**Kick-off: push-rod pipe inspection camera with a pan and tilt head**

Our dealers sell to drain contractors and small water utilities. These customers need to see joints and branches side-on, not just down the pipe, and hand over a captioned recording the same day. We will build a hand-pushed camera set with its reel and a portable recording station. It is a middle-priced product: cost matters, but a flooded head costs us a dealer. Volume is 1,200 sets a year.

Targets:

- Inspect at least 50 m of pipe, in bores from 100 to 450 mm, riding near the middle from 225 mm up.
- Bare head at most 60 mm across in any attitude. It must pass a 90 degree bend in 100 mm pipe with a centreline radius of 150 mm.
- View the wall square-on all round, at 20 degrees a second or faster, with its own light and adjustable focus. Knocks on the nose must not break the drive.
- Head watertight at 5 bar. Everything else gets hosed down.
- Distance shown within 1%.
- The reel holds 50 N on the rod when parked, and has adjustable drag.
- The rod may be yanked home against the reel with 200 N. The reel may be snatched up by its handle with 400 N.
- 12 V supply, 12 W in use, 6 hours on battery. Charging from the mains and from a vehicle socket.
- Screen of 7 inches or more, typed captions, USB-A storage, and phono video output.
- Whole set at most 30 kg. Reel without the camera head within 850 x 400 x 950 mm; closed recording station within 400 x 300 x 150 mm.
- Worn parts replaceable by a dealer with hand tools.

We have lathes, mills, welding and assembly. Regular suppliers cover castings, mouldings, rubber, pressings, sheet metal, forgings, springs, gears, optics and electronics.

The designer's answer:

**What the pipe asks of the head**

The bend comes first. In 100 mm pipe its inner wall has a radius of 100 mm and its outer wall 200 mm. A rigid body 50 mm thick can be 2 x sqrt(200² - 150²) = 265 mm long. My head is 50 mm across and 184 mm long with its neck nut, so it goes round if a flexible neck follows it. I use a close-wound spring of 3.5 mm wire, 20 mm across.

The camera sits in a fork: the fork pans about the head's long axis, and the camera tilts 90 degrees each way in it. A fixed camera with a side mirror would be simpler, but would lose the forward view. Tilted, the nose sweeps a circle of about 52 mm.

Pan could stop after one turn and use a looped lead. The operator would then keep running into the stop, so I put an 8.5 mm capsule slip ring at the spindle's rear end and pan turns endlessly.

**Turning it against water**

Rod resistance sets the motor voltage. The supply pair is 0.5 mm², so 120 m of copper is 4.2 ohms. At 280 mA that costs 1.2 V. With a little more lost in leads and contacts, about 9.7 V reaches the head, or 8.2 V from a nearly flat pack.

Both axes use a bought 10 x 12 mm gearmotor: 12 rpm and 0.12 N m at 12 V. Pan gears down 20:40, giving 0.24 N m, or about 0.22 after losses. I take the seal's squeeze as 1 N per mm of spindle, 53 N, and 5 bar adds about as much. A plain O-ring at a friction of 0.3 would need 106 N x 0.3 x 8.5 mm = 0.27 N m, more than the axis has. A PTFE ring pressed inward by an O-ring, at 0.1, needs 0.09. Bearings and the camera's imbalance bring the total to about 0.1 N m.

Two 6902 bearings carry the spindle. In front of the barrel a 48 mm acetal washer leaves a 0.1 mm gap. A side knock closes it at 0.1/24, or 4.2 mrad, and the washer then shares the load with the bearings.

The tilt motor is 24 mm long. The camera takes 26 mm of a 49 mm fork, so the motor can't lie on the tilt axis. It lies across the fork's root, 33.5 mm behind. A 17-tooth pinion, two idlers and a 33-tooth gear run up one cheek. They give 0.23 N m, about 0.19 after three meshes, against roughly 0.12 for two greased shaft seals and the camera's imbalance.

Each final gear is clamped by a spring washer and slips when the nose is hit, at 0.4 N m in pan and 0.36 in tilt. Home switches find the middle again. The gearboxes hold position without a brake.

A 6 mm linear stepper moves the lens 0.5 mm each way. It gives 0.5 N, against about 0.05 N of lens and carrier. Six LEDs, 0.9 W in all, sit behind a 2 mm sapphire window, with a foam hood to keep their light out of the lens.

The sealed shells are 304, turned and milled from bar. At 1,200 a year a casting would still need every seal face machined. Flat joints close metal to metal over an O-ring, so screw torque doesn't set the squeeze. The rear cap pushes in without turning and a threaded ring locks it, so its lead isn't twisted.

**Sixty metres in an open cage**

Fifty metres of pipe plus the drop down a shaft calls for a 60 m rod. It is 9 mm thick with a 5 mm fibreglass core and five wires. Two layers of 14 turns at a mean radius of 337 mm store 59.2 m. The rod springs outward, so it lies inside the cage and needs no tension.

A drum with one 1 mm steel disc and a rim would weigh about 5.5 kg and hold dirty water. Eight spokes of 8 mm rod and a hoop weigh 2.4 kg and rinse clean. They are bent and TIG welded to a hub on a shaft in two sealed 6004 bearings. A six-way slip ring at the hub carries supply and signals.

The frame is 20 x 1.5 mm 304 tube on 200 mm wheels. At 400 N each side takes 200 N, at up to 100 mm in its plane and 90 mm out of it. That makes at most 27 N m, and on 375 mm³ it is 72 MPa. At the bolt holes about half that modulus is left, and it stays under 150 MPa, below the 205 MPa or so at which annealed 304 yields.

For drag, a knob presses a phenolic pad on a disc through a spring. Screwed home, it bears solid through a plunger. A hand torque of 1.8 N m gives about 1,500 N, and 1,500 x 0.35 x 0.042 m = 22 N m, or 65 N on the rod.

**Measuring a bent rod**

Counting reel turns would misread as the layers change. I run a wheel of 140 mm circumference on the rod, with 140 pulses a turn. It hangs on a sprung arm, and a small bearing backs the rod. The rod leaves the coil curved, so the guide touches it only at two 9.4 mm brass lips and a 10 mm land; the bore between is 12 mm. A 200 N yank bends the 4 mm aluminium bracket to about 160 MPa at its screw holes, below the 190 MPa or so at which 5052-H32 typically yields, but level with its guaranteed minimum of about 160.

**Staying off the pipe floor**

One carrier can't serve every bore. For small pipes there is an acetal skid 86 mm across. A nylon collar with six flexible loops, about 215 mm over their tips, serves the sizes between. For large pipes, three scissors carry six rollers on a steel sleeve and span 202 to 498 mm. Wheels on fixed legs would need a set for each bore. The 12 arm strips in each set make 14,400 a year, enough for a blanking die; the sleeve, lugs and slider stay machined or laser cut.

**The recording station**

A bought ABS case holds an 8 inch screen in the lid, a keyboard, a joystick and a recorder module. Panels are laser-cut 5052, which lets the layout change without a tool. Only the screen surround needs a mould of its own. A pack of 11.1 V and 7 Ah stores 78 Wh. The main board's plugs differ in series or pin count, so that leads can't be swapped.

Nothing seals the panel, and hose water in the open case would reach the lithium pack, so the station is hosed down shut. The case comes with a soft foam strip, 3 mm square, in a groove 2.25 mm deep round the lid's rim. The latches have 0.2 mm of play, which leaves 0.55 mm of squeeze. I take the strip's push as 0.1 N per mm: over 1,050 mm that is 105 N, half of it on the hinges and about 26 N on each latch.

**Building and mending**

The camera is hung open in the fork, its trunnions go in from inside, and then it is closed. The fork enters the barrel from the front; gear, clutch, motor carrier, board and cap follow from the rear. The reel frame is welded and polished bare. The cage rolls in with its bearings on, and the housings slide over them from outside.

The head unscrews at an M24 thread, where sprung pins meet contact rings. In the neck, a 1.2 mm steel wire takes the pull: 200 N is 177 MPa. The cores are coiled round it and stay slack. A worn loop is cut off and pushed out, and a new one is headed inside the collar with a hot tool. A dealer has no such tool, so the collar, which comes off with three screws, is sold as a spare with its loops fitted.

**Check against the brief**

- Reach: met in rod length, 59 m; pushing it by hand over 50 m is to be tested.
- Bores: met by size, 86 mm for the smallest and 202 to 498 mm on rollers. The loops' drag in 150 mm pipe is to be tested.
- Head across: met, 52 mm when tilted.
- Bend: met for the rigid head. The rod's core would strain 2.5/150 = 1.7% if it followed the centreline, so this is to be tested.
- View: met, 90 degrees each way and endless pan. Light and focus are to be tested.
- Speed: to be tested under load on a flat pack; scaling the motor's 12 rpm by voltage gives 24.6 degrees a second at 8.2 V.
- Knocks, 5 bar, and hosing of reel and counter: to be tested. The recording station can't be hosed down open, because nothing seals its panel. Shut, it has a seal in the lid's rim; whether the two latches squeeze it tight is to be tested. I still have to ask whether hosing it only when shut meets the brief. The cheek covers thin to about 1 mm over the clutch nut.
- Distance within 1%: to be tested on wet rod.
- Parking hold: met on paper with a dry pad, 65 N; with a wet one it is to be tested. 50 N needs a friction of 0.27; if a wet pad gives less, the reel needs a locking pin. Drag adjusts from 0.2 to 2.9 N m.
- Snatch load: met by the sum above. Yank: to be tested, because the counter's bracket has nothing in hand if its sheet is of minimum strength. Before release it needs thicker or stronger sheet.
- Supply: recorder 3 W, screen 5 W, head 3 W and controls about 1 W make 12 W, with nothing in hand, so this is to be measured. That counts one head motor; pan and tilt together add up to 1 W and miss the target, so the controller must run them in turn.
- Battery: 78/12 = 6.5 h on paper with a new pack, to be tested. Ageing will use up that margin, so the pack must grow beyond 7 Ah.
- Screen, captions, storage and video output: met, with 8 inches against 7, a keyboard and text overlay, two USB-A sockets and phono sockets.
- Charging: partly met. There is a mains and a car charger, but the diode behind the jack takes its drop from their 12.6 V, so the pack never quite fills. A switch with next to no drop must replace it.
- Mass: estimated at 26 kg, to be weighed.
- Reel: met, about 750 x 355 x 825 mm. Station: met, 344 x 259 x 124 mm.
- Dealer repair: partly missed. The head, the skids, whole roller arms and the collar with its loops come off with hand tools, but renewing the rod's end needs potting and drilling. Before release the core, its five wires and the neck's steel wire need fixings there that a dealer can renew without resin or drilling. The resin also keeps water out of the rod, so the new end's grip at 200 N and its tightness at 5 bar are to be tested, and it may grow longer. The model doesn't have these fixings yet: it still shows a potted, drilled rod end.
- Cost: not costed.

Two awkward points stay open. The roller skid's sleeve has dimples for only three bores; elsewhere two wing screws hold the slider by friction. At 225 mm the arms push it hardest, so that grip must be worked out, or the 235 mm dimple moved to suit. The camera plug must also come off before the lid shuts, which bares its contacts to the hose; it needs a cap, which isn't in the model yet.

design.py (build123d, millimetres) builds the pieces and their assembly, and ends with product, the parts list, where each made piece names the folder of its shop programs. Its other words: bodies: what moves as one, the first standing still; joins: how the copies of a body hold; joints: a tree, each at 0 in the pose drawn; stops: copies that meet at the end of a range; loops: pins that close a linkage; couples: gears, screws, belts and cables; followers: pushed along until they touch; springs: their two ends; cables: drawn only; order: each copy with the way it comes from, and how far; show: about six seconds of the product at work; beside: lies by the product; yearly: how many are made in a year; spec: the ratings, loads, sizes and flows of such a product; drives: what moves each axis; tools: tool points with their payload. Part 1 of 5:

FILE: design.py
"""Push-rod pipe inspection camera: pan and tilt head, cage reel, recorder case, two skids and leads."""

from dataclasses import dataclass
from functools import cache
from math import acos, atan2, cos, degrees, hypot, pi, radians, sin, sqrt, tan

from build123d import *


UP, DOWN = (0, 0, 1), (0, 0, -1)
RIGHT, LEFT = (1, 0, 0), (-1, 0, 0)
BACK, FRONT = (0, 1, 0), (0, -1, 0)
COARSE = {1.6: 0.35, 2: 0.4, 2.5: 0.45, 3: 0.5, 4: 0.7, 5: 0.8, 6: 1, 10: 1.5}
PRESS = 0.02  # a hole that grips a pin, shaft or bush is so much smaller
SEAL_CORD, SEAL_GROOVE = 1, (1.5, 0.75)  # flat joints close metal to metal over an O-ring of this cord, in a groove so wide and deep


@dataclass
class Holes:
    """Like holes: their mouths, the way they run, diameter and depth. A tapped one that is blind has its thread's length."""
    at: list
    along: tuple
    d: float
    depth: float
    tap: bool = False
    thread: float = 0
    pitch: float = 0
    sink: float = 0
    ream: bool = False

    def __post_init__(self):
        if self.tap and not self.pitch:
            self.pitch = COARSE[self.d]


def polar(r, angle):
    return r * cos(radians(angle)), r * sin(radians(angle))


def circle_of(r, angles, z):
    return [(*polar(r, a), z) for a in angles]


def corners(x, y, *z):
    return [(i * x, j * y, *z) for i, j in ((1, 1), (-1, 1), (-1, -1), (1, -1))]


# ---------------------------------------------------------------- reel frame
HUB_Z = 368
TUBE_D, TUBE_WALL, TUBE_BEND = 20, 1.5, 40
FRAME_Y = 100
STRUT_SLOPE, STRUT_GAP, STRUT_TOP = 50, 40, -58
FOOT_Z, RUN_Z, KNEE_Z = TUBE_D / 2, 1.5 * TUBE_D, 210
FOOT_X = (-250, 255)
FOOT_BOLTS_X = (-192, 215)
HEEL_X, KNEE_X, ELBOW_AT = -305, -224, -97
SHOULDER, WRIST = (102, 728), (62, 754)
HANDLE_ANGLE, HANDLE_L, GRIP_L, GRIP_WALL, GRIP_SQUEEZE = 143, 98, 56, 3, 1.2
STRAP_Z, WEBBING_W, WEBBING_T = 642, 28, 1.5
LINK_D, CABLE_TIE, FRAME_TIES_AT, SPOKE_TIE_R = 5, (3.6, 1.1), (52, 34), 197  # the frame's ties lie so far before and after its elbow
BOLT_AT = 30
BOLT_BUSH_D, BOLT_BUSH_L = 9, 17.2  # in each bolted tube a bush stands on the far wall, so that the bolt clamps solid metal
PLATE_T, FAR_PLATE_T, PLATE_Y = 4, 6, FRAME_Y + TUBE_D / 2
WHEEL_D, WHEEL_Y, WHEEL_HUB, WHEEL_PHASE = 200, 135, 44, 12
AXLE_D, JOURNAL_D, AXLE_STUD, AXLE_RELIEF = 16, 12, (10, 1.5), 2.5


def by_hub(along, across):
    """x and z of a place given along the struts and across them, from the reel's axis."""
    c, s = polar(1, STRUT_SLOPE)
    return along * c + across * s, HUB_Z - along * s + across * c


def on_strut(across, z):
    c, s = polar(1, STRUT_SLOPE)
    return (across - (z - HUB_Z) * c) / s, z


def frame_path(side):
    """Corners of a side frame, from the strut's top round to the handle."""
    flat = [by_hub(STRUT_TOP, STRUT_GAP), on_strut(STRUT_GAP, RUN_Z), (HEEL_X, RUN_Z), (KNEE_X, KNEE_Z),
            on_strut(-STRUT_GAP, KNEE_Z), by_hub(ELBOW_AT, -STRUT_GAP), SHOULDER]
    dx, dz = polar(HANDLE_L, HANDLE_ANGLE)
    handle = [WRIST, (WRIST[0] + dx, WRIST[1] + dz)]
    return [(x, side * FRAME_Y, z) for x, z in flat] + [(x, side * TUBE_D / 2, z) for x, z in handle]


def frame_holes(side):
    plate = [(x, side * (FRAME_Y - TUBE_D / 2), z) for x, z in (by_hub(*p) for p in corners(BOLT_AT, STRUT_GAP))]
    foot = [(x, side * FRAME_Y, RUN_Z + TUBE_D / 2) for x in FOOT_BOLTS_X]
    return [Holes(at, along, d, depth) for at, along in ((plate, (0, side, 0)), (foot, DOWN)) for d, depth in ((6.6, TUBE_D), (BOLT_BUSH_D + 0.2, TUBE_D / 2))]


BOLT_BUSH = [(3.1, 0), (BOLT_BUSH_D / 2, 0), (BOLT_BUSH_D / 2, BOLT_BUSH_L), (3.1, BOLT_BUSH_L)]
FOOT_PATH = [(FOOT_X[i], j * FRAME_Y, FOOT_Z) for i, j in ((1, -1), (0, -1), (0, 1), (1, 1))]
FOOT_BOLTS = [(x, j * FRAME_Y, 0) for j in (-1, 1) for x in FOOT_BOLTS_X]
FOOT_HOLES = [Holes(FOOT_BOLTS, UP, 6.6, TUBE_D), Holes(FOOT_BOLTS, UP, 11, TUBE_D / 2)]  # the bolts' heads lie inside the tube
AXLE_COPE = 3  # the axle is coped to lie on the outside of each frame's bottom bend
BOTTOM_BEND = (on_strut(STRUT_GAP, RUN_Z)[0] - TUBE_BEND / tan(radians(STRUT_SLOPE / 2)), RUN_Z + TUBE_BEND)
AXLE_X = BOTTOM_BEND[0] + sqrt((TUBE_BEND + (TUBE_D + AXLE_D) / 2 - AXLE_COPE) ** 2 - (WHEEL_D / 2 - BOTTOM_BEND[1]) ** 2)
# each cap nut is drawn up against the journal's end, so that the wheel stays free
AXLE_SHOULDER, JOURNAL_END, AXLE_END = WHEEL_Y - WHEEL_HUB / 2 - 0.2, WHEEL_Y + WHEEL_HUB / 2 + 0.2, WHEEL_Y + WHEEL_HUB / 2 + 13
AXLE_THREAD = JOURNAL_END + AXLE_RELIEF
AXLE_HALF = [(AXLE_STUD[0] / 2, AXLE_END, -1.2), (AXLE_STUD[0] / 2, AXLE_THREAD), (3.9, AXLE_THREAD), (3.9, JOURNAL_END), (JOURNAL_D / 2, JOURNAL_END),
             (JOURNAL_D / 2, AXLE_SHOULDER), (AXLE_D / 2, AXLE_SHOULDER, -0.5)]
AXLE = [(0, -AXLE_END), *[(r, -z, *c) for r, z, *c in AXLE_HALF], *AXLE_HALF[::-1], (0, AXLE_END)]
CAP_NUT_AF, CAP_NUT_H, CAP_NUT_BORE, CAP_NUT_THREAD, CAP_NUT_CORE = 22, 20, 17.5, 15.2, AXLE_STUD[0] - AXLE_STUD[1]
CAP_NUT = [(AXLE_STUD[0] / 2, 0), (11, 0), (12.8, 1), (12.8, CAP_NUT_H - 1.6), (10, CAP_NUT_H), (0, CAP_NUT_H),
           (0, CAP_NUT_BORE), (CAP_NUT_CORE / 2, CAP_NUT_BORE), (CAP_NUT_CORE / 2, CAP_NUT_THREAD), (AXLE_STUD[0] / 2, CAP_NUT_THREAD)]

# ---------------------------------------------------------------- hub
HUB_BEARING = (20, 42, 12)  # 6004-2RS
# each housing reaches in between the frame's tubes, so that the shaft is short enough to roll into the welded frame
HOUSING_D, HOUSING_L, HOUSING_BORE, HOUSING_SEAT, PILOT_D = 58, 34, 16, 42.02, 24  # the seat is 42 H7: it slides over the bearing, which is pressed on the shaft
HOUSING_LIP = HOUSING_L - HUB_BEARING[2]
HOUSING = [(HOUSING_BORE / 2, 3, -0.3), (PILOT_D / 2 - 0.1, 3, -0.5), (PILOT_D / 2 - 0.1, 0), (HOUSING_D / 2, 0, -0.5), (HOUSING_D / 2, -HOUSING_L, -1),
           (HOUSING_SEAT / 2, -HOUSING_L, -0.5), (HOUSING_SEAT / 2, -HOUSING_LIP), (18.5, -HOUSING_LIP), (18.5, -4), (HOUSING_BORE / 2, -4, -0.5)]
HOUSING_SCREWS = circle_of(25, (0, 120, 240), 0)
HOUSING_HOLES = [Holes(HOUSING_SCREWS, DOWN, 4, 13, tap=True, thread=10)]
HUB_BOX, HUB_BOX_WALL, HUB_BOX_SEAMS, SEAM = (64, 58, 34), 2, (14, 30), 0.5
HUB_BOX_SCREWS, HUB_BOX_RIM = corners(27, 23, 0), 3
HUB_COVER_Y, HUB_COVER_Z = 24, 18
HUB_COVER_HOLES = [Holes([(s * HUB_BOX[0] / 2, y, HUB_COVER_Z) for y in (-HUB_COVER_Y, HUB_COVER_Y)], (-s, 0, 0), 3, 7) for s in (-1, 1)]
HUB_DRAINS = [Holes([(HUB_BOX[0] / 2, -17, 20)], LEFT, 2, HUB_BOX_WALL), Holes([(21, -HUB_BOX[1] / 2, 8)], BACK, 2, HUB_BOX_WALL)]  # each side of the lowest corner
SLIP_RING_SCREWS = circle_of(17.5, (60, 180, 300), PLATE_T)
PLATE_SIZE, PLATE_CORNER = (2 * BOLT_AT + 20, 2 * STRUT_GAP + 20), 8
PLATE_BOLTS = corners(BOLT_AT, STRUT_GAP, PLATE_T)
PLATE_SINKS = [Holes([(x, y, t) for x, y, _ in HOUSING_SCREWS], DOWN, 4.5, t, sink=9) for t in (PLATE_T, FAR_PLATE_T)]
NEAR_PLATE_HOLES = [PLATE_SINKS[0], Holes(SLIP_RING_SCREWS, DOWN, 3, PLATE_T, tap=True)]
LOBE_AT, LOBE_R, BRAKE_AT, BRAKE_THREAD = -50, 45, -42, (16, 1)
FAR_PLATE_HOLES = [PLATE_SINKS[1], Holes([(BRAKE_AT, 0, FAR_PLATE_T)], DOWN, BRAKE_THREAD[0], FAR_PLATE_T, tap=True, pitch=BRAKE_THREAD[1])]
SHAFT_D, SHAFT_BORE, SHAFT_BORE_END = 25, 10, -13
SHAFT_SHOULDER = PLATE_Y - HOUSING_L - 0.1
K_FIT = 0.003  # the mean grip of a k5 journal or a K6 seat, a side
SHAFT_END, SHAFT_JOURNAL_R = SHAFT_SHOULDER + HUB_BEARING[2], HUB_BEARING[0] / 2 + K_FIT
# a nut on a stud in the shaft's far end takes the brake's thrust back into the far plate
TAIL_STUD, TAIL_STUD_L, TAIL_WASHER_Y, SHAFT_TAIL = (10, 1.5), 60, PLATE_Y + 3.1, 131
STUD_CORE, STUD_THREAD_Z, STUD_HOLE_Z = TAIL_STUD[0] - TAIL_STUD[1], TAIL_STUD_L - SHAFT_TAIL + 2.5, TAIL_STUD_L - SHAFT_TAIL + 6
# a rubber plug seals the lead in the shaft's bore; its head lies on a shoulder in the near end, under the hose that turns the slip ring
HOSE, HOSE_SEAT, LEAD_SEAL_HEAD, LEAD_SEAL_L, LEAD_SEAL_GRIP = (7, 13, 34), (12.5, 12), 2, 12, 1
SHAFT_HALF = [(SHAFT_JOURNAL_R, SHAFT_END, -0.7), (SHAFT_JOURNAL_R, SHAFT_SHOULDER), (SHAFT_D / 2, SHAFT_SHOULDER, -0.5)]
SHAFT = [(0, STUD_HOLE_Z), (STUD_CORE / 2, STUD_HOLE_Z), (STUD_CORE / 2, STUD_THREAD_Z), (TAIL_STUD[0] / 2, STUD_THREAD_Z), (TAIL_STUD[0] / 2, -SHAFT_END),
         *[(r, -z, *c) for r, z, *c in SHAFT_HALF], *SHAFT_HALF[::-1], (HOSE_SEAT[0] / 2, SHAFT_END, -0.7), (HOSE_SEAT[0] / 2, SHAFT_END - HOSE_SEAT[1]),
         (SHAFT_BORE / 2, SHAFT_END - HOSE_SEAT[1]), (SHAFT_BORE / 2, SHAFT_BORE_END), (0, SHAFT_BORE_END)]
SLIP_SHAFT = (7.8, 8.9)
SHAFT_WINDOW, SHAFT_WINDOW_Z = (26, 8), 2  # the rod's lead enters here
# the brake, from the disc's face: a sleeve in the far plate guides a loose pad, which the knob presses through a spring
BRAKE_DISC_D, BRAKE_DISC_T, BRAKE_DISC_Y = 96, 8, 66
BRAKE_BORE, BRAKE_PAD_L, BRAKE_SEAT_L, BRAKE_SCREW_L, BRAKE_NUT_L, BRAKE_AF = 10.5, 10, 8, 30, 10.5, 22
BRAKE_SPRING = {"wire": 1.8, "outer": 10, "active_coils": 6, "free_length": 24, "fitted_length": 19}  # 28 N/mm: 0.4 N m of drag for each turn of the knob
BRAKE_TURNS = (-2, 4.5)  # from 2.9 N m down to 0.2
# screwed home, the knob bears solid on the pad through a plunger in the spring, and locks the reel: 1.8 N m by hand give 1500 N, 22 N m, or 65 N on the rod
BRAKE_SPRING_Z, PLUNGER_D = BRAKE_PAD_L + 2, 6
BRAKE_SEAT_Z, BRAKE_HEAD_Z = BRAKE_SPRING_Z + BRAKE_SPRING["fitted_length"], PLATE_Y + FAR_PLATE_T - BRAKE_DISC_Y - BRAKE_DISC_T
PLUNGER_TOP, BRAKE_BORE_END = BRAKE_SEAT_Z + BRAKE_TURNS[0] * COARSE[6], BRAKE_SEAT_Z + BRAKE_SEAT_L + BRAKE_TURNS[1] * COARSE[6]
BRAKE_TOP = BRAKE_BORE_END + BRAKE_NUT_L
BRAKE_THREAD_Z, BRAKE_NOSE_R = (BRAKE_HEAD_Z - 8, BRAKE_HEAD_Z - 1.5), 7.2
BRAKE_SLEEVE = [(BRAKE_BORE / 2, 1.5, -0.4), (BRAKE_NOSE_R, 1.5, -0.5), (BRAKE_NOSE_R, BRAKE_THREAD_Z[0] - 0.8), *[(BRAKE_THREAD[0] / 2, z) for z in BRAKE_THREAD_Z],
                (BRAKE_NOSE_R, BRAKE_THREAD_Z[1]), (BRAKE_NOSE_R, BRAKE_HEAD_Z), (12.8, BRAKE_HEAD_Z), (12.8, BRAKE_TOP - 1.2), (10.7, BRAKE_TOP), (3, BRAKE_TOP),
                (3, BRAKE_BORE_END), (BRAKE_BORE / 2, BRAKE_BORE_END)]
BRAKE_PAD = [(0, 0), (BRAKE_BORE / 2 - 0.1, 0, -0.5), (BRAKE_BORE / 2 - 0.1, BRAKE_PAD_L, -0.3), (0, BRAKE_PAD_L)]
BRAKE_PLUNGER = [(0, BRAKE_PAD_L), (BRAKE_BORE / 2 - 0.1, BRAKE_PAD_L), (BRAKE_BORE / 2 - 0.1, BRAKE_SPRING_Z, -0.2), (PLUNGER_D / 2, BRAKE_SPRING_Z),
                 (PLUNGER_D / 2, PLUNGER_TOP, -0.5), (0, PLUNGER_TOP)]
BRAKE_SEAT = [(3, 0), (BRAKE_BORE / 2 - 0.25, 0), (BRAKE_BORE / 2 - 0.25, BRAKE_SEAT_L), (3, BRAKE_SEAT_L)]

# ---------------------------------------------------------------- cage and rod
SPOKES, SPOKE_D, SPOKE_BEND, SPOKE_PHASE = 8, 8, 12, 7.5
CAGE_R, CAGE_HALF, RING_R = 349, 72, 278
SPOKE_ROOT, DISH = 17, 8
RING_ANGLE = 359.9


def spoke_z(r):
    return -CAGE_HALF + (CAGE_R - r) * tan(radians(DISH))


def hub_face(r):
    return spoke_z(r) - SPOKE_D / 2 / cos(radians(DISH))


SPOKE_PATH = [(SPOKE_ROOT, 0, spoke_z(SPOKE_ROOT)), (CAGE_R, 0, -CAGE_HALF), (CAGE_R, 0, CAGE_HALF), (RING_R + SPOKE_D / 2, 0, CAGE_HALF)]
CAGE_HUB_R, CAGE_HUB_BACK = 34, -38
CAGE_HUB = [(SHAFT_D / 2 + 0.05, CAGE_HUB_BACK, -0.5), (CAGE_HUB_R, CAGE_HUB_BACK, -0.5), (CAGE_HUB_R, hub_face(CAGE_HUB_R)), (SHAFT_D / 2 + 0.05, hub_face(SHAFT_D / 2))]
ROD_D, ROD_TURNS, ROD_PITCH, ROD_LAYER = 9, 14, 8.9, 7.6
COIL_R = CAGE_R - (SPOKE_D + ROD_D) / 2
# the rod's inner end and the bow that carries it; the tail's x lies along the clamps
TAIL_AT, TAIL_ANGLE, TAIL_Y, TAIL_R, TAIL_SWEEP, TAIL_L = (245, 72), -84, 40, 286, 88, 112
BOW_D, BOW_GAP, BOW_BEND = 6, 11.2, 150
BOW_PATH = [(-8, 0, -BOW_GAP), (146, 0, -BOW_GAP), (229, -78, -BOW_GAP)]
CLAMPS_AT, CLAMP_L, CLAMP_W, CLAMP_Z = (10, 72), 20, 18, (-15.5, 9)
CLAMP_HOLES = [Holes([(0, -CLAMP_W / 2, z)], BACK, 4, CLAMP_W / 2 - r, tap=True) for z, r in ((0, 3.5), (-BOW_GAP, 3))]
CLAMP_BORE = Holes([(-CLAMP_L / 2, 0, 0)], RIGHT, ROD_D + 0.2, CLAMP_L)

# ---------------------------------------------------------------- counter; x runs back along the rod, z = 0 on the rod
GUIDE_AT, GUIDE_YAW = (-28, -58, 587), 22
GUIDE_D, GUIDE_X, GUIDE_BORE, GUIDE_FLAT = 26, (-55, 75), 10, 12
MOUTH_D, MOUTH_L, MOUTH_SEAT, MOUTH_DEPTH, MOUTH_BORE = 28, 26, 16, 16, 9.4
# the rod comes through bent, and bears only on each mouth's lip and on a land at the wheel; between them the bore is relieved, so that it doesn't bind
GUIDE_RELIEF, GUIDE_LAND, MOUTH_LIP, RELIEF_TAPER = 12, (-20, 34), 10, 3
GUIDE = [(MOUTH_SEAT / 2, GUIDE_X[0], -0.5), (GUIDE_D / 2, GUIDE_X[0], -0.5), (GUIDE_D / 2, GUIDE_X[1], -0.5), (MOUTH_SEAT / 2, GUIDE_X[1], -0.5),
         (MOUTH_SEAT / 2, GUIDE_X[1] - MOUTH_DEPTH - 1), (GUIDE_RELIEF / 2, GUIDE_X[1] - MOUTH_DEPTH - 1),
         (GUIDE_RELIEF / 2, GUIDE_LAND[1] + RELIEF_TAPER), (GUIDE_BORE / 2, GUIDE_LAND[1]), (GUIDE_BORE / 2, GUIDE_LAND[0]), (GUIDE_RELIEF / 2, GUIDE_LAND[0] - RELIEF_TAPER),
         (GUIDE_RELIEF / 2, GUIDE_X[0] + MOUTH_DEPTH + 1), (MOUTH_SEAT / 2, GUIDE_X[0] + MOUTH_DEPTH + 1)]
WIPER_D, WIPER_W, WIPER_Z = 13, 3, MOUTH_L - 6.5  # in the outer mouth, a wiper strips the rod as it comes back
MOUTH = [(GUIDE_RELIEF / 2, -MOUTH_DEPTH, -0.5), (MOUTH_SEAT / 2 - 0.025, -MOUTH_DEPTH, -0.7), (MOUTH_SEAT / 2 - 0.025, 0), (MOUTH_D / 2, 0, -0.7),
         (MOUTH_D / 2, MOUTH_L, -1.2), (MOUTH_BORE / 2, MOUTH_L, 2.5),
         (MOUTH_BORE / 2, WIPER_Z + WIPER_W), (WIPER_D / 2, WIPER_Z + WIPER_W), (WIPER_D / 2, WIPER_Z), (MOUTH_BORE / 2, WIPER_Z),
         (MOUTH_BORE / 2, MOUTH_L - MOUTH_LIP), (GUIDE_RELIEF / 2, MOUTH_L - MOUTH_LIP - RELIEF_TAPER)]
METER_R, METER_X, METER_W = 22.3, 7, 5  # 140 mm a turn
METER_Y = METER_R + ROD_D / 2
# the wheel is closed on top, and its skirt hangs over an upstand in the shelf: what drips or lies there can't reach the encoder's shaft
UPSTAND_D, UPSTAND_BORE, UPSTAND_TOP, UPSTAND_FLANGE = 12, 9, -4.5, (15, 1)  # its flange is bedded in sealant
SKIRT_D, SKIRT_BORE, SKIRT_Z, METER_BORE_END, METER_TOP = 18, 15.5, -9, 11.5, 13
METER_WHEEL = [(SKIRT_BORE / 2, SKIRT_Z), (SKIRT_D / 2, SKIRT_Z, -0.3), (SKIRT_D / 2, -METER_W / 2), (METER_R, -METER_W / 2, -0.4), (METER_R, METER_W / 2, -0.4), (7, METER_W / 2),
               (7, METER_TOP, -0.5), (0, METER_TOP), (0, METER_BORE_END), (3, METER_BORE_END), (3, -METER_W / 2, -0.3), (SKIRT_BORE / 2, -METER_W / 2)]
METER_SCREW_Z = 7
METER_HOLES = [Holes([(0, 7, METER_SCREW_Z)], FRONT, 3, 4.5, tap=True)]
PINCH_BEARING, SLOT_W = (3, 7, 3), 6.4  # a sealed stainless 683 backs the rod
ROLLER_Y = -(ROD_D + PINCH_BEARING[1]) / 2
# the roller's pin stands in the guide's upper wall; while it is pressed, a hollow anvil comes up through the lower wall and holds the inner ring level with the rod
ROLLER_PIN, ROLLER_PIN_TOP, ANVIL_HOLE_D = (PINCH_BEARING[0], 12), 9, 4.5
GUIDE_SLOTS = [(44, 3), (14, -11.8)]  # length, and y of the floor
GUIDE_SCREWS_X, MOUTH_SCREWS_X = (-28, 50), (GUIDE_X[0] + 9, GUIDE_X[1] - 5)
# the guide's own z runs along the rod, and its own x points down
GUIDE_HOLES = [Holes([(GUIDE_FLAT, 0, x) for x in GUIDE_SCREWS_X], LEFT, 4, 8, tap=True),
               Holes([(0, -GUIDE_D / 2, x) for x in MOUTH_SCREWS_X], BACK, 5, 6, tap=True),
               Holes([(-GUIDE_FLAT, ROLLER_Y, METER_X)], RIGHT, ROLLER_PIN[0] - PRESS, GUIDE_FLAT, ream=True),
               Holes([(GUIDE_FLAT, ROLLER_Y, METER_X)], LEFT, ANVIL_HOLE_D, GUIDE_FLAT)]
BRACKET_T, BRACKET_BEND = 4, 4
SHELF_TOP, SHELF_UNDER = -GUIDE_FLAT, -GUIDE_FLAT - BRACKET_T
GUARD_D, GUARD_BORE, GUARD_TOP, GUARD_ROOF, GUARD_CUT, GUARD_EDGE = 58, 47, 18, 14, 13.4, 1
UPSTAND = [(UPSTAND_BORE / 2, SHELF_UNDER), (UPSTAND_D / 2 - 0.025, SHELF_UNDER, -0.4), (UPSTAND_D / 2 - 0.025, SHELF_TOP), (UPSTAND_FLANGE[0] / 2, SHELF_TOP),
           (UPSTAND_FLANGE[0] / 2, SHELF_TOP + UPSTAND_FLANGE[1]), (UPSTAND_D / 2, SHELF_TOP + UPSTAND_FLANGE[1]), (UPSTAND_D / 2, UPSTAND_TOP), (UPSTAND_BORE / 2, UPSTAND_TOP)]
EAR_AT, EAR_R, EAR_TOP = 32, 4.5, 9  # the guard stands on two ears
GUARD_SCREWS = circle_of(EAR_AT, (20, 160), SHELF_TOP)
GUARD_HOLES = [Holes([(x, y, EAR_TOP) for x, y, _ in GUARD_SCREWS], DOWN, 3.4, EAR_TOP - SHELF_TOP), Holes([(0, 0, GUARD_TOP)], DOWN, 8, GUARD_TOP - GUARD_ROOF, sink=9.4)]
BOX_X, BOX_Y, BOX_H, BOX_WALL, BOX_CORNER = (-64, 42), (7.5, 58), 46, 3, 5
BOX_FLOOR = SHELF_UNDER - BOX_H
BOX_SCREWS = [(x, y) for x in (BOX_X[0] + 5, BOX_X[1] - 5) for y in (BOX_Y[0] + 5, BOX_Y[1] - 5)]
BOX_BUTTONS, BOX_SOCKET = [(-44, BOX_Y[0], z) for z in (-28, -45)], (-27, 26, BOX_FLOOR)
BOX_DRAIN = (30, 33, BOX_FLOOR)
BOX_HOLES = [Holes([(x, y, SHELF_UNDER) for x, y in BOX_SCREWS], DOWN, 3, 9, tap=True, thread=7),
             Holes(BOX_BUTTONS, BACK, 7.2, BOX_WALL), Holes([BOX_SOCKET], UP, 12.2, BOX_WALL), Holes([BOX_DRAIN], UP, 3, BOX_WALL)]
ENCODER_D, ENCODER_PILOT, ENCODER_SCREWS = 30, 12, circle_of(11.5, (0, 120, 240), 0)
# wheel and encoder hang on a swing arm in the housing; its spring presses the wheel on the rod with 20 N, and it follows 1 mm each way
SWING_AT, SWING_T, SWING_HUB_D, SWING_WASHER = (-30, METER_Y), 4, 14, (6.4, 12, 1.6)
SWING_SCREW = (8, 16, 6, 11)  # ISO 7379: the shoulder's diameter and length, and the thread's
SWING_TOP, SWING_HUB_L = SHELF_UNDER - SWING_WASHER[2] - 0.1, SWING_SCREW[1] - 0.2
SWING_L, SWING_HORN, SWING_STOP, SWING_STOP_D, SWING_STOP_PLAY = METER_X - SWING_AT[0], 21.5, 59, 3, 1.6
SWING_SPRING = {"wire": 1.2, "outer": 9, "active_coils": 18, "free_length": 32, "fitted_length": 48}
ANCHOR_D, ANCHOR_NECK, ANCHOR_LENGTHS = 4, 2.8, (12, 18)  # on the arm, and on the shelf
ANCHOR_END = SHELF_TOP - ANCHOR_LENGTHS[1]
ANCHORS = [(SWING_AT[0] + x, METER_Y + SWING_HORN) for x in (0, SWING_SPRING["fitted_length"] + ANCHOR_D)]
SWING_HOLES = [Holes([(0, 0, 0)], DOWN, SWING_SCREW[0], SWING_HUB_L, ream=True, sink=SWING_SCREW[0] + 0.6), Holes([(SWING_L, 0, 0)], DOWN, ENCODER_PILOT + 0.1, SWING_T),
               Holes([(SWING_L + x, y, 0) for x, y, _ in ENCODER_SCREWS], DOWN, 3.4, SWING_T, sink=6.8),
               Holes([(SWING_STOP, 0, 0)], DOWN, SWING_STOP_D + 2 * SWING_STOP_PLAY, SWING_T), Holes([(0, SWING_HORN, 0)], DOWN, ANCHOR_D - PRESS, SWING_T, ream=True)]
FOOT_PLATE_Y = -FRAME_Y + TUBE_D / 2
BRACKET_Y = FOOT_PLATE_Y + BRACKET_T
COUNTER_FOOT = [(-26, 400, 3), (5, 402, 6), (58, 347, 4), (84, 368, 4), (10, 460, 3), (-33, 460, 2)]
BRACKET_SCREWS = [(-22, 449), (0, 451)]
BRACKET_BOLT = by_hub(-BOLT_AT, STRUT_GAP)  # behind the foot, the bracket reaches down to share the hub plate's upper bolt
BRACKET_X, BRACKET_FOOT = (-40, 8), [(-30, 455), (-24, 404, 3), (16, 404, 8), (26, 418, 8), (9, 455)]
SHELF = [(60, -8, 4), (60, 10, 4), (BOX_X[1], 22, 6), (BOX_X[1], BOX_Y[1], BOX_CORNER), (BOX_X[0], BOX_Y[1], BOX_CORNER),
         (BOX_X[0], BOX_Y[0], BOX_CORNER), (-37, BOX_Y[0], 3), (-37, -7, 4)]
COUNTER = Pos(GUIDE_AT) * Rot(0, 0, GUIDE_YAW)


def on_shelf(places, x=0, y=0):
    return [tuple((COUNTER * Pos(x + p[0], y + p[1], SHELF_TOP)).position) for p in places]


BRACKET_HOLES = [Holes(on_shelf([(METER_X, METER_Y)]), DOWN, UPSTAND_D, BRACKET_T, ream=True), Holes(on_shelf(GUARD_SCREWS, METER_X, METER_Y), DOWN, 3, BRACKET_T, tap=True),
                 Holes(on_shelf(BOX_SCREWS), DOWN, 3.4, BRACKET_T, sink=6.8), Holes(on_shelf([(x, 0) for x in GUIDE_SCREWS_X]), DOWN, 4.5, BRACKET_T),
                 Holes(on_shelf([SWING_AT]), DOWN, SWING_SCREW[2] + 0.2, BRACKET_T), Holes(on_shelf(ANCHORS[1:]), DOWN, ANCHOR_D - PRESS, BRACKET_T, ream=True),
                 Holes(on_shelf([(SWING_STOP, 0)], *SWING_AT), DOWN, SWING_STOP_D - PRESS, BRACKET_T, ream=True),
                 *[Holes([(x, BRACKET_Y, z) for x, z in places], BACK, d, BRACKET_T) for d, places in ((4.5, BRACKET_SCREWS), (6.6, [BRACKET_BOLT]))]]

# ---------------------------------------------------------------- neck
SPRING_D, SPRING_WIRE, SPRING_PITCH, SPRING_GRIP = 20, 3.5, 3.85, 0.3
SPRING_SEAT = (SPRING_D + SPRING_GRIP) / 2 - SPRING_WIRE  # the spring is twisted onto both spigots and grips them as a wrap spring
TERMINAL_X, TERMINAL_CONE, TERMINAL_SPIGOT = -96, 37, 17
# past its socket the rod is stripped to its fibreglass core, which is potted in epoxy, drilled in place and held by two cross pins (3 kN); the wires pass beside it
JACKET_GRIP, CORE_D, CORE_END, CORE_BORE, CORE_PIN, CORE_PINS_Z = 16, 5, 46, 7.5, (2.5, 16), (24, 34)
CORE_HOLES = Holes([(SPRING_D / 2, 0, z) for z in CORE_PINS_Z], LEFT, CORE_PIN[0] - PRESS, SPRING_D, ream=True)
TERMINAL = [(ROD_D / 2 + 0.05, 0, -0.3), (6, 0), (SPRING_D / 2, TERMINAL_CONE - 5), (SPRING_D / 2, TERMINAL_CONE, -0.4), (SPRING_SEAT, TERMINAL_CONE),
            (SPRING_SEAT, TERMINAL_CONE + TERMINAL_SPIGOT, -1), (CORE_BORE / 2, TERMINAL_CONE + TERMINAL_SPIGOT, -0.5), (CORE_BORE / 2, JACKET_GRIP), (ROD_D / 2 + 0.05, JACKET_GRIP)]
NECK_R, DROOP, NECK_RUN = 115, 48, 48
NECK_TURNS = 3  # the cores are coiled round the safety wire, so that it takes the pull and they stay slack in any bend
NECK_NUT_BACK, NECK_NUT_FRONT, NECK_NUT_AF, INSERT_L = -13, 11, 27, 11
NECK_NUT = [(4, -30, -0.5), (SPRING_SEAT, -30, -1), (SPRING_SEAT, NECK_NUT_BACK), (10.5, NECK_NUT_BACK), (15, -3), (15, NECK_NUT_FRONT, -0.5),
            (12, NECK_NUT_FRONT), (12, 2), (12.3, 2), (12.3, -0.5), (11.25, -0.5), (11.25, -1.5), (6.5, -1.5), (6.5, -INSERT_L), (4, -INSERT_L)]
NECK_NUT_FLATS = (-3, 6)

# ---------------------------------------------------------------- head
HEAD_R, FORK_R, HEAD_L, HEAD_ROLL = 25, 24.5, 154, 0  # the fork is thinner than the barrel, so that it turns inside a skid
TAIL_THREAD, LOCK_THREAD = (24, 1.5), (47, 1)
BARREL_Z = (21, 86)
# the cap is pushed in without turning, so that its lead is not wrung; a screw keys it, and a lock ring presses its flange on a shoulder of the barrel
CAP_FLANGE_Z, CAP_END, CAP_FLOOR, CAP_BORE, CAP_KEY_Z = (26, 32), 39, 22, 39, 29.7
CAP_SEALS_Z, CAP_SEAT_R, CAP_GROOVE_R, CAP_BACK, CAP_BACK_R = (34, 37), 22, 20.85, 19.3, 21
LOCK_CORE_R, LOCK_BACK, LOCK_FACE = (LOCK_THREAD[0] - LOCK_THREAD[1]) / 2, NECK_NUT_FRONT + 0.3, BARREL_Z[0] - 0.2
LOCK_THREAD_Z, BARREL_THREAD_END = (LOCK_FACE + 1.5, CAP_FLANGE_Z[0]), CAP_FLANGE_Z[0] + 0.5
REAR_CAP = [(7, 0, -0.5), (12, 0, -1), (12, 8), (10.8, 8), (10.8, NECK_NUT_FRONT), (15, NECK_NUT_FRONT, -0.3), (15, CAP_BACK), (CAP_BACK_R, CAP_BACK, -0.5), (CAP_BACK_R, CAP_FLANGE_Z[0]),
            *[(LOCK_CORE_R - 0.1, z) for z in CAP_FLANGE_Z], (CAP_SEAT_R - 0.03, CAP_FLANGE_Z[1]),
            *[p for z in CAP_SEALS_Z for p in ((CAP_SEAT_R - 0.03, z - 1), (CAP_GROOVE_R, z - 1), (CAP_GROOVE_R, z + 1), (CAP_SEAT_R - 0.03, z + 1))],
            (CAP_SEAT_R - 0.03, CAP_END, -0.5), (CAP_BORE / 2, CAP_END, -0.5), (CAP_BORE / 2, CAP_FLOOR), (5.5, CAP_FLOOR, -1), (5.5, 12), (7, 12)]
CAP_HOLES = [Holes([(LOCK_CORE_R, 0, CAP_KEY_Z)], LEFT, 3.2, 2)]
LOCK_RING = [(15.1, LOCK_BACK), (15.5, LOCK_BACK), (HEAD_R, 18, 3), (HEAD_R, LOCK_FACE), (LOCK_CORE_R - 0.2, LOCK_FACE), (LOCK_CORE_R - 0.2, LOCK_THREAD_Z[0]),
             (LOCK_THREAD[0] / 2, LOCK_THREAD_Z[0]), (LOCK_THREAD[0] / 2, LOCK_THREAD_Z[1], -0.6), (CAP_BACK_R + 0.1, LOCK_THREAD_Z[1], -0.3),
             (CAP_BACK_R + 0.1, CAP_BACK - 0.3), (15.1, CAP_BACK - 0.3, -0.5)]
LOCK_RING_HOLES = [Holes(circle_of(20.5, range(75, 360, 90), 13), UP, 3, 5)]  # for a pin spanner
SKID_GROOVE_Z, SKID_GROOVE_W, SKID_GROOVE_R = 56, 4.5, 23.5  # the screws of collar and roller skid stand in this groove
PAN_BEARING, PAN_BEARINGS_Z, PAN_RING_R = (15, 28, 7), (69, 76), 12.6  # 6902; only faces outside this radius touch its outer ring
BULKHEAD_Z, SHOULDER_Z, SEAL_Z, SEAL_LAND_R = PAN_BEARINGS_Z[0], PAN_BEARINGS_Z[1] + PAN_BEARING[2], (84, BARREL_Z[1]), 8.5
# the water presses the seal against a lip of the barrel; a side load on the nose closes the gap at the thrust washer before the bearings are overloaded
THRUST_WASHER, THRUST_GAP = (17.4, 48, 0.5), 0.1
BARREL = [(LOCK_THREAD[0] / 2, BARREL_Z[0]), (HEAD_R, BARREL_Z[0], -0.3),
          *[(r, SKID_GROOVE_Z + s * SKID_GROOVE_W / 2) for r, s in ((HEAD_R, -1), (SKID_GROOVE_R, -1), (SKID_GROOVE_R, 1), (HEAD_R, 1))],
          (HEAD_R, BARREL_Z[1], -0.4), (10.75, BARREL_Z[1], -0.3), (10.75, SEAL_Z[0]), (8.7, SEAL_Z[0]),
          (8.7, SHOULDER_Z + 0.3), (PAN_RING_R, SHOULDER_Z + 0.3), (PAN_RING_R, SHOULDER_Z), (PAN_BEARING[1] / 2 - K_FIT, SHOULDER_Z),
          (PAN_BEARING[1] / 2 - K_FIT, BULKHEAD_Z, -0.4), (21.75, BULKHEAD_Z), (21.75, CAP_END + 1.5), (CAP_SEAT_R, CAP_END + 0.5), (CAP_SEAT_R, CAP_FLANGE_Z[1], -0.5), (LOCK_CORE_R, CAP_FLANGE_Z[1]),
          (LOCK_CORE_R, BARREL_THREAD_END + 1.5), (23.6, BARREL_THREAD_END + 1.5), (23.6, BARREL_THREAD_END), (LOCK_THREAD[0] / 2, BARREL_THREAD_END)]
CARRIER_SCREWS = circle_of(18, (30, 150, 270), BULKHEAD_Z)
BARREL_HOLES = [Holes(CARRIER_SCREWS, UP, 3, 10, tap=True, thread=8), Holes([(HEAD_R, 0, CAP_KEY_Z)], LEFT, 3, 2.2, tap=True)]
PAN_SEAL_R, SEAL_LEAD_L, SEAL_LEAD_ANGLE = 9.5, 0.8, 20  # the seal goes into its greased O-ring with this lead-in first, whose edges are rounded (ISO 3601-2)
PAN_SEAL = [(SEAL_LAND_R, SEAL_Z[0]), (PAN_SEAL_R - SEAL_LEAD_L * tan(radians(SEAL_LEAD_ANGLE)), SEAL_Z[0], 0.2), (PAN_SEAL_R, SEAL_Z[0] + SEAL_LEAD_L, 0.4),
            (PAN_SEAL_R, SEAL_Z[1]), (SEAL_LAND_R, SEAL_Z[1])]
MODULE, GEAR_W, BACKLASH = 0.5, 2.5, 0.05
PINION_TEETH, PAN_TEETH = 20, 40
TILT_PINION_TEETH, IDLER_TEETH, TILT_TEETH = 17, 21, 33
PAN_CENTRES = MODULE * (PINION_TEETH + PAN_TEETH) / 2
MOTOR_SIZE, MOTOR_WALL, MOTOR_SHAFT, MOTOR_SCREWS_Y = (10, 12, 24), 2, (3, 1), (-4.5, 4.5)  # N20: its shaft is 3 across, with a flat 1 from the axis
PAN_MOTOR_Z = 63.5
PAN_GEAR_Z = PAN_MOTOR_Z + MOTOR_WALL + 0.5


def gear_blank(teeth, bore, hub=0, below=0, above=0):
    tip = MODULE * (teeth + 2) / 2
    low = [(bore / 2, -below), (hub / 2, -below), (hub / 2, 0)] if below else [(bore / 2, 0)]
    high = [(hub / 2, GEAR_W), (hub / 2, GEAR_W + above), (bore / 2, GEAR_W + above)] if above else [(bore / 2, GEAR_W)]
    return [*low, (tip, 0), (tip, GEAR_W), *high]


PINION, TILT_PINION = gear_blank(PINION_TEETH, 1.9), gear_blank(TILT_PINION_TEETH, 1.9)
PAN_GEAR = gear_blank(PAN_TEETH, 12.03, 17.4, above=BULKHEAD_Z - PAN_GEAR_Z - GEAR_W)
CHEEK_PIN = (2.5, 6)
IDLER = gear_blank(IDLER_TEETH, CHEEK_PIN[0] + 0.03, 8, below=0.45, above=0.2)
CLUTCH_THREAD, CLUTCH_NUT_Z, CLUTCH_NUT_AF = (12, 1), (PAN_GEAR_Z - 4.5, PAN_GEAR_Z - 0.5), 15
# the slip ring is fitted and wired in the fork, and passes seal, bearings and clutch; its body floats in a sponge sleeve in the carrier
SLIP_D, SLIP_Z, SLIP_END, SLIP_SLEEVE = 8.5, 42.5, 66.5, (8, 12.5)
CARRIER_Z, CARRIER_FLOOR = 53.5, 59.5
CARRIER = [(SLIP_SLEEVE[1] / 2, CARRIER_Z, -0.4), (21.72, CARRIER_Z, -0.5), (21.72, BULKHEAD_Z, -0.7), (PAN_RING_R, BULKHEAD_Z), (PAN_RING_R, BULKHEAD_Z - 1),
           (11, BULKHEAD_Z - 1), (11, CARRIER_FLOOR), (SLIP_SLEEVE[1] / 2, CARRIER_FLOOR)]
PINION_ROOM_D, MOTOR_ROOM = 13.5, (15, PAN_CENTRES - 5.5, 1.6)  # the motor's room: its width, where it begins, its corners
POSTS, POST_L, PAN_HALL_AT = circle_of(14.5, (0, 180), CARRIER_Z), 18, (*polar(9.5, 315), CARRIER_Z)
CARRIER_BACK_HOLES = [Holes([(x, y, CARRIER_Z) for x, y, _ in CARRIER_SCREWS], UP, 3.4, BULKHEAD_Z - CARRIER_Z), Holes(POSTS, UP, 2.5, 9, tap=True, thread=7),
                      Holes([PAN_HALL_AT], UP, 4.1, 9)]
CARRIER_FRONT_HOLES = [Holes([(0, PAN_CENTRES, PAN_MOTOR_Z + MOTOR_WALL)], DOWN, 4.1, MOTOR_WALL),
                       Holes([(x, PAN_CENTRES, PAN_MOTOR_Z + MOTOR_WALL) for x in MOTOR_SCREWS_Y], DOWN, 1.8, MOTOR_WALL, sink=3.2)]
HEAD_BOARD_D, BOARD_T, BOARD_NOTCH = 37, 1.6, (7, 13)  # the notch for the leads: its width, and where it begins
HEAD_BOARD_Z = CARRIER_Z - POST_L - BOARD_T
HEAD_PLUGS = {"neck": (0, -12), "slip ring": (0, 3.5), "motor": (8.3, 10.4), "home": (-8.2, 10.2)}  # all face the barrel's mouth
FORK_Z, TILT_Z, SLOT_Z, SLOT_X, CHEEK_X = BARREL_Z[1] + THRUST_WASHER[2] + THRUST_GAP, 131, 106.5, 13.3, 18
IDLERS_Z = [TILT_Z - MODULE * ((TILT_TEETH + IDLER_TEETH) / 2 + k * IDLER_TEETH) for k in (0, 1)]
TILT_MOTOR_Z, MOTOR_BORE = IDLERS_Z[1] - MODULE * (IDLER_TEETH + TILT_PINION_TEETH) / 2, 15.5
SPINDLE_END, SPINDLE_BORE, SPINDLE_DEPTH = 61, 6, 92
SLOT_BEVEL_Y, SLOT_BEVEL_ANGLE = 21, 30  # the slot's floor is bevelled at both ends: where the bevel begins, and its angle to the axis
FORK = [(SPINDLE_BORE / 2, SPINDLE_END, -0.3), (6, SPINDLE_END, -0.7), (6, BULKHEAD_Z + 0.3), (7.5 + K_FIT, BULKHEAD_Z + 0.3, -0.4), (7.5 + K_FIT, SHOULDER_Z),
        (SEAL_LAND_R, SHOULDER_Z, -0.3), (SEAL_LAND_R, FORK_Z), (FORK_R, FORK_Z, -0.4), (FORK_R, TILT_Z), -FORK_R, (0, TILT_Z + FORK_R), (0, SPINDLE_DEPTH), (SPINDLE_BORE / 2, SPINDLE_DEPTH)]
TRUNNION_D, TILT_BUSH_D, TILT_BUSH_L = 8, 11, 2.7
TILT_BUSH = [(TRUNNION_D / 2 + 0.015, 0, -0.2), (TILT_BUSH_D / 2 + PRESS, 0, -0.2), (TILT_BUSH_D / 2 + PRESS, TILT_BUSH_L), (TRUNNION_D / 2 + 0.015, TILT_BUSH_L)]
TRUNNION_SEATS = [(TILT_BUSH_D, TILT_BUSH_L), (9.6, TILT_BUSH_L + 1.3), (8.2, CHEEK_X - SLOT_X)]  # bush, O-ring and lip: diameter and depth; the bush is the O-ring's dry wall
COVER_SCREW_R = 12.6
COVER_SCREWS = [(s * y, z) for y, z in [*[(COVER_SCREW_R, z) for z in (91, 104, 121.5)], (polar(COVER_SCREW_R, 45)[0], TILT_Z + polar(COVER_SCREW_R, 45)[1])] for s in (-1, 1)]
STOP_PIN_Z, FORK_PLUG, FORK_PLUG_Z = TILT_Z + 7.6, (9, 12, 2.9), 110.5

def cheek_holes(side):
    way = (-side, 0, 0)
    holes = [Holes([(side * CHEEK_X, y, z) for y, z in COVER_SCREWS if z < SLOT_Z], way, 2, 6.3, tap=True, thread=5),
             Holes([(side * CHEEK_X, y, z) for y, z in COVER_SCREWS if z > SLOT_Z], way, 2, CHEEK_X - SLOT_X, tap=True),
             Holes([(side * CHEEK_X, 0, z) for z in (IDLERS_Z if side > 0 else [STOP_PIN_Z])], way, CHEEK_PIN[0] - PRESS, 3.5, ream=True)]
    motor = [Holes([(CHEEK_X, 0, TILT_MOTOR_Z)], way, 4.1, MOTOR_WALL), Holes([(CHEEK_X, y, TILT_MOTOR_Z) for y in MOTOR_SCREWS_Y], way, 1.8, MOTOR_WALL, sink=3.2)]
    return holes + (motor if side > 0 else [])


# each cover is screwed down metal to metal, over an O-ring in the cheek; the radii are those round the motor and round the tilt axis
GEAR_ROOM_R, CHEEK_GROOVE_R = (7.9, 9.1), (9.1, 10.25)
COVER_RIM, COVER_ROOM_X, COVER_HEAD_X, COVER_DOME_X, WIRE_WAY_W, NUT_ROOM_D = 0.5, 21.3, 19.7, 22.9, 5, 10.4
COVER_HOLES = [Holes([(COVER_HEAD_X, y, z) for y, z in COVER_SCREWS], LEFT, 2.2, COVER_HEAD_X - CHEEK_X, sink=3.85)]
COVER_SPOT_D = 4.4
BALL_R, BALL_X, SPLIT_Z, CAVITY, CAVITY_Z, PIT, RELIEF = 24, 13, 6, (20, 31, 2.6), -7, (19, -10), 0.9
# the trunnions are put in from inside the camera: a flat of each head lies on a ledge and takes the torque, and the lens holder shuts them in
LEDGE_W, LEDGE_Z, TRUNNION_HEAD_D, TRUNNION_HEAD_Z = 18.4, -4.5, 13, (8.05, CAVITY[0] / 2)
TRUNNION_R, TRUNNION_GROOVE_R, TRUNNION_GROOVE_Z, TRUNNION_SHOULDER, TILT_GEAR_X = TRUNNION_D / 2 - 0.015, 3.25, (10.9, 12.2), CHEEK_X + 0.1, CHEEK_X + 0.5
TRUNNION_ROOT = [(TRUNNION_HEAD_D / 2, TRUNNION_HEAD_Z[0]), (TRUNNION_HEAD_D / 2, TRUNNION_HEAD_Z[1], -0.2), (TRUNNION_R, TRUNNION_HEAD_Z[1]), (TRUNNION_R, TRUNNION_GROOVE_Z[0]),
                 *[(TRUNNION_GROOVE_R, z) for z in TRUNNION_GROOVE_Z], (TRUNNION_R, TRUNNION_GROOVE_Z[1])]
# the tilt clutch: a disc spring clamps the gear between the trunnion's shoulder and a keyed washer with 290 N, and it slips at 0.36 N m
TILT_THREAD, TILT_FLAT, TILT_WEB, TILT_SPRING, TILT_WASHER_T, TILT_NUT = (6, 0.5), 2.5, 1.5, (6.2, 12.5, 0.6), 0.5, (8, 1.5)
TILT_WASHER_X = TILT_GEAR_X + TILT_WEB
TILT_NUT_X = TILT_WASHER_X + TILT_WASHER_T + TILT_SPRING[2]
TRUNNION_END, WIRE_TRUNNION_END, WIRE_BORE, WIRE_FLAT, WIRE_SLOT = TILT_NUT_X + TILT_NUT[1], TILT_GEAR_X + GEAR_W, 3.2, 3.4, (2.5, 9.5)
TRUNNION = [(0, TRUNNION_HEAD_Z[0]), *TRUNNION_ROOT, (TRUNNION_R, TRUNNION_SHOULDER, -0.2), (TILT_THREAD[0] / 2, TRUNNION_SHOULDER), (TILT_THREAD[0] / 2, TRUNNION_END, -0.2), (0, TRUNNION_END)]
WIRE_TRUNNION = [(WIRE_BORE / 2, TRUNNION_HEAD_Z[0], -0.5), *TRUNNION_ROOT, (TRUNNION_R, WIRE_TRUNNION_END, -0.4), (WIRE_BORE / 2, WIRE_TRUNNION_END, -0.5)]
TILT_GEAR = [*gear_blank(TILT_TEETH, TILT_THREAD[0] + 0.03, 10, below=TILT_GEAR_X - TRUNNION_SHOULDER)[:-1], (6.5, GEAR_W), (6.5, TILT_WEB), ((TILT_THREAD[0] + 0.03) / 2, TILT_WEB)]
# the stop disc's lobe carries the home magnet over the Hall switch, which lies on the cheek at the same radius, 0.3 below it
STOP_R, STOP_HUB_R, STOP_LOBE_Z, STOP_CUT_R, STOP_LOBE, TILT_HOME_R, HALL = 8.8, 4.8, 1.3, 6.2, 78, 6.6, (3, 4, 1.5)
STOP_DISC = [(WIRE_FLAT - 0.05, TRUNNION_SHOULDER - TILT_GEAR_X), (STOP_HUB_R, TRUNNION_SHOULDER - TILT_GEAR_X), (STOP_HUB_R, STOP_LOBE_Z), (STOP_R, STOP_LOBE_Z),
             (STOP_R, GEAR_W), (WIRE_FLAT - 0.05, GEAR_W)]
STOP_DISC_HOLES = [Holes([(-TILT_HOME_R, 0, GEAR_W)], DOWN, 3.1, GEAR_W - STOP_LOBE_Z)]
# the camera's halves are doweled and screwed together metal to metal, over an O-ring round the cavity
SPLIT_R, SEAL_WAY = sqrt(BALL_R ** 2 - SPLIT_Z ** 2), 1.5  # the groove's middle lies so far outside the cavity
SHELL_DOWELS, SHELL_DOWEL, DOWEL_DEPTH = [(5, 19.6, SPLIT_Z), (-5, -19.6, SPLIT_Z)], (2, 6), 3.5
BACK_DOWEL_HOLES = Holes(SHELL_DOWELS, DOWN, SHELL_DOWEL[0], DOWEL_DEPTH + 0.5, ream=True)  # H7, for the m6 pin
FRONT_DOWEL_HOLES = Holes(SHELL_DOWELS, UP, SHELL_DOWEL[0] + 0.03, SHELL_DOWEL[1] - DOWEL_DEPTH + 0.7, ream=True)
CAMERA_BACK = [(0, -BALL_R), -BALL_R, (SPLIT_R, SPLIT_Z), (0, SPLIT_Z)]
SHELL_SCREWS, HOLDER_SCREWS, SHELL_SEAT_Z = [(0, -20), (0, 20)], [(4.5, 13), (-4.5, -13)], 8.5
CAMERA_BACK_HOLES = [Holes([(x, y, SPLIT_Z) for x, y in SHELL_SCREWS], DOWN, 2, 6.5, tap=True, thread=5),
                     Holes([(x, y, CAVITY_Z) for x, y in HOLDER_SCREWS], DOWN, 2, 6, tap=True, thread=4.5)]
TRUNNION_HOLES = Holes([(BALL_X, 0, 0)], LEFT, TRUNNION_D, 2 * BALL_X, ream=True)
LEAD_IN_D, LEAD_IN_ANGLE = 8.8, 30  # the inner mouth of each hole opens past the trunnion's O-ring
# the window lies inside the bezel's threaded skirt, 1 behind the nose, and the LEDs close behind it
BEZEL_THREAD, BEZEL_Z, WINDOW_D, WINDOW_Z, LED_SEAT_Z, LED_SEAT_R, SNOUT_R = (23, 0.5), 20.3, 20, (20, 22), 18.2, 8, 12.7
NOSE_Z, WINDOW_SEAT_Z, WINDOW_LAND_Z, WINDOW_GROOVE = HEAD_L - TILT_Z, WINDOW_Z[0] - 0.95, WINDOW_Z[0] - 0.1, (9.35, 1.5)  # the groove: mean radius and width
CAMERA_FRONT = [(10.5, SPLIT_Z), (SPLIT_R, SPLIT_Z), -BALL_R, (SNOUT_R, sqrt(BALL_R ** 2 - SNOUT_R ** 2)), (SNOUT_R, NOSE_Z - 0.3, -0.3),
                (11.5, NOSE_Z - 0.3), (11.5, BEZEL_Z + RELIEF), (11.6, BEZEL_Z + RELIEF), (11.6, BEZEL_Z), (10.2, BEZEL_Z), (10.2, WINDOW_LAND_Z),
                (LED_SEAT_R, WINDOW_LAND_Z), (LED_SEAT_R, LED_SEAT_Z), (10.5, LED_SEAT_Z)]
CAMERA_FRONT_HOLES = [Holes([(x, y, SHELL_SEAT_Z) for x, y in SHELL_SCREWS], DOWN, 2.2, SHELL_SEAT_Z - SPLIT_Z)]
SHELL_SPOT_D = 5
BEZEL = [(8.9, WINDOW_Z[1]), (WINDOW_D / 2 + 0.1, WINDOW_Z[1]), (WINDOW_D / 2 + 0.1, BEZEL_Z), (11.5, BEZEL_Z, -0.3), (11.5, NOSE_Z), (10.2, NOSE_Z), (8.9, WINDOW_Z[1] + 0.3)]
BEZEL_SLOT = (1.6, 0.5)
LED_BOARD, LED_COUNT, LED_R, LED_CLEAR = (20.8, 8.6, 1), 6, 6.4, 0.5  # on the face that lies on the seat, copper keeps so far inside the seat's edge
LED_WIRES = [polar(6.4, a) for a in (0, 240, 120)]  # 12 V, ground and dimming
LENS_HOOD = (8.6, 10.6, 2)  # black foam between LED board and window keeps the lamps out of the lens
SENSOR_T, HOLDER_SIZE, HOLDER_TOP, LENS_SLIDE_D, FOCUS_AT, FOCUS_TRAVEL = 1.2, (16, 30, 3), 2.7, 14, (-3, 11.2), 0.5
HOLDER_Z = CAVITY_Z + SENSOR_T
FOCUS_PIN_AT, FOCUS_PIN = (1.7, 9.3), (2, 10)  # a guide pin beside the plunger keeps the carrier from cocking
HOLDER_HOLES = [Holes([(0, 0, HOLDER_TOP)], DOWN, LENS_SLIDE_D, HOLDER_TOP - HOLDER_Z, ream=True), Holes([(*FOCUS_AT, HOLDER_TOP)], DOWN, 6.1, HOLDER_TOP - HOLDER_Z),
                Holes([(x, y, HOLDER_TOP) for x, y in HOLDER_SCREWS], DOWN, 2.2, HOLDER_TOP - HOLDER_Z),
                Holes([(*FOCUS_PIN_AT, HOLDER_TOP)], DOWN, FOCUS_PIN[0] + 0.03, HOLDER_TOP - HOLDER_Z, ream=True, sink=FOCUS_PIN[0] + 0.6)]
LENS_PLAY = 0.08
LENS_THREAD, LENS_ARM_Z, LENS_FOOT_Z, LENS_ARM_W = (12, 0.5), (HOLDER_TOP + FOCUS_TRAVEL, SPLIT_Z - FOCUS_TRAVEL), -4, 5  # M12 x 0.5 board-lens mount
LENS_CARRIER_HOLES = [Holes([(0, 0, LENS_ARM_Z[1])], DOWN, LENS_THREAD[0], LENS_ARM_Z[1] - LENS_FOOT_Z, tap=True, pitch=LENS_THREAD[1]),
                      Holes([(*FOCUS_AT, LENS_ARM_Z[1])], DOWN, 1.6, LENS_ARM_Z[1] - LENS_ARM_Z[0]),
                      Holes([(*FOCUS_PIN_AT, LENS_ARM_Z[1])], DOWN, FOCUS_PIN[0] + 0.03, LENS_ARM_Z[1] - LENS_ARM_Z[0], ream=True)]
SKID_BORE = 50.4  # both skids and the collar take the head's 50 mm barrel
COLLAR_R, COLLAR_Z, COLLAR_SCREW_L, COLLAR_ROLL = 32, (25, 85), 12, -57
LOOP_D, LOOP_ANGLES, LOOP_REACH, LOOP_LEGS = 3.5, range(0, 360, 60), 106, [(-11, 31), (11, 79)]
# grooves in the bore take the flanges of the inserts, which the screws pull against the wall, and the heads that are melted on the loops' legs
COLLAR_GROOVE_R, COLLAR_CLEAR_R, LOOP_HEAD_D, INSERT_D, INSERT_FLANGE, INSERT_BODY_L = 26.8, 25.4, 6, 5.6, (9, 1), 5
COLLAR_GROOVES = [(LOOP_LEGS[1][1], LOOP_HEAD_D + 1), (SKID_GROOVE_Z, INSERT_FLANGE[0] + 1), (LOOP_LEGS[0][1], LOOP_HEAD_D + 1)]  # middle and width
COLLAR = [(SKID_BORE / 2, COLLAR_Z[0], -0.5), (COLLAR_R, COLLAR_Z[0], -0.7), (COLLAR_R, COLLAR_Z[1], -0.7), (SKID_BORE / 2, COLLAR_Z[1], -0.5),
          *[(r, z + s * w / 2) for z, w in COLLAR_GROOVES for r, s in ((SKID_BORE / 2, 1), (COLLAR_GROOVE_R, 1), (COLLAR_GROOVE_R, -1), (SKID_BORE / 2, -1))]]
COLLAR_SCREWS = LOOP_ANGLES[::2]
LOOP_BEND = hypot(LOOP_LEGS[1][0] - LOOP_LEGS[0][0], LOOP_LEGS[1][1] - LOOP_LEGS[0][1]) / 2
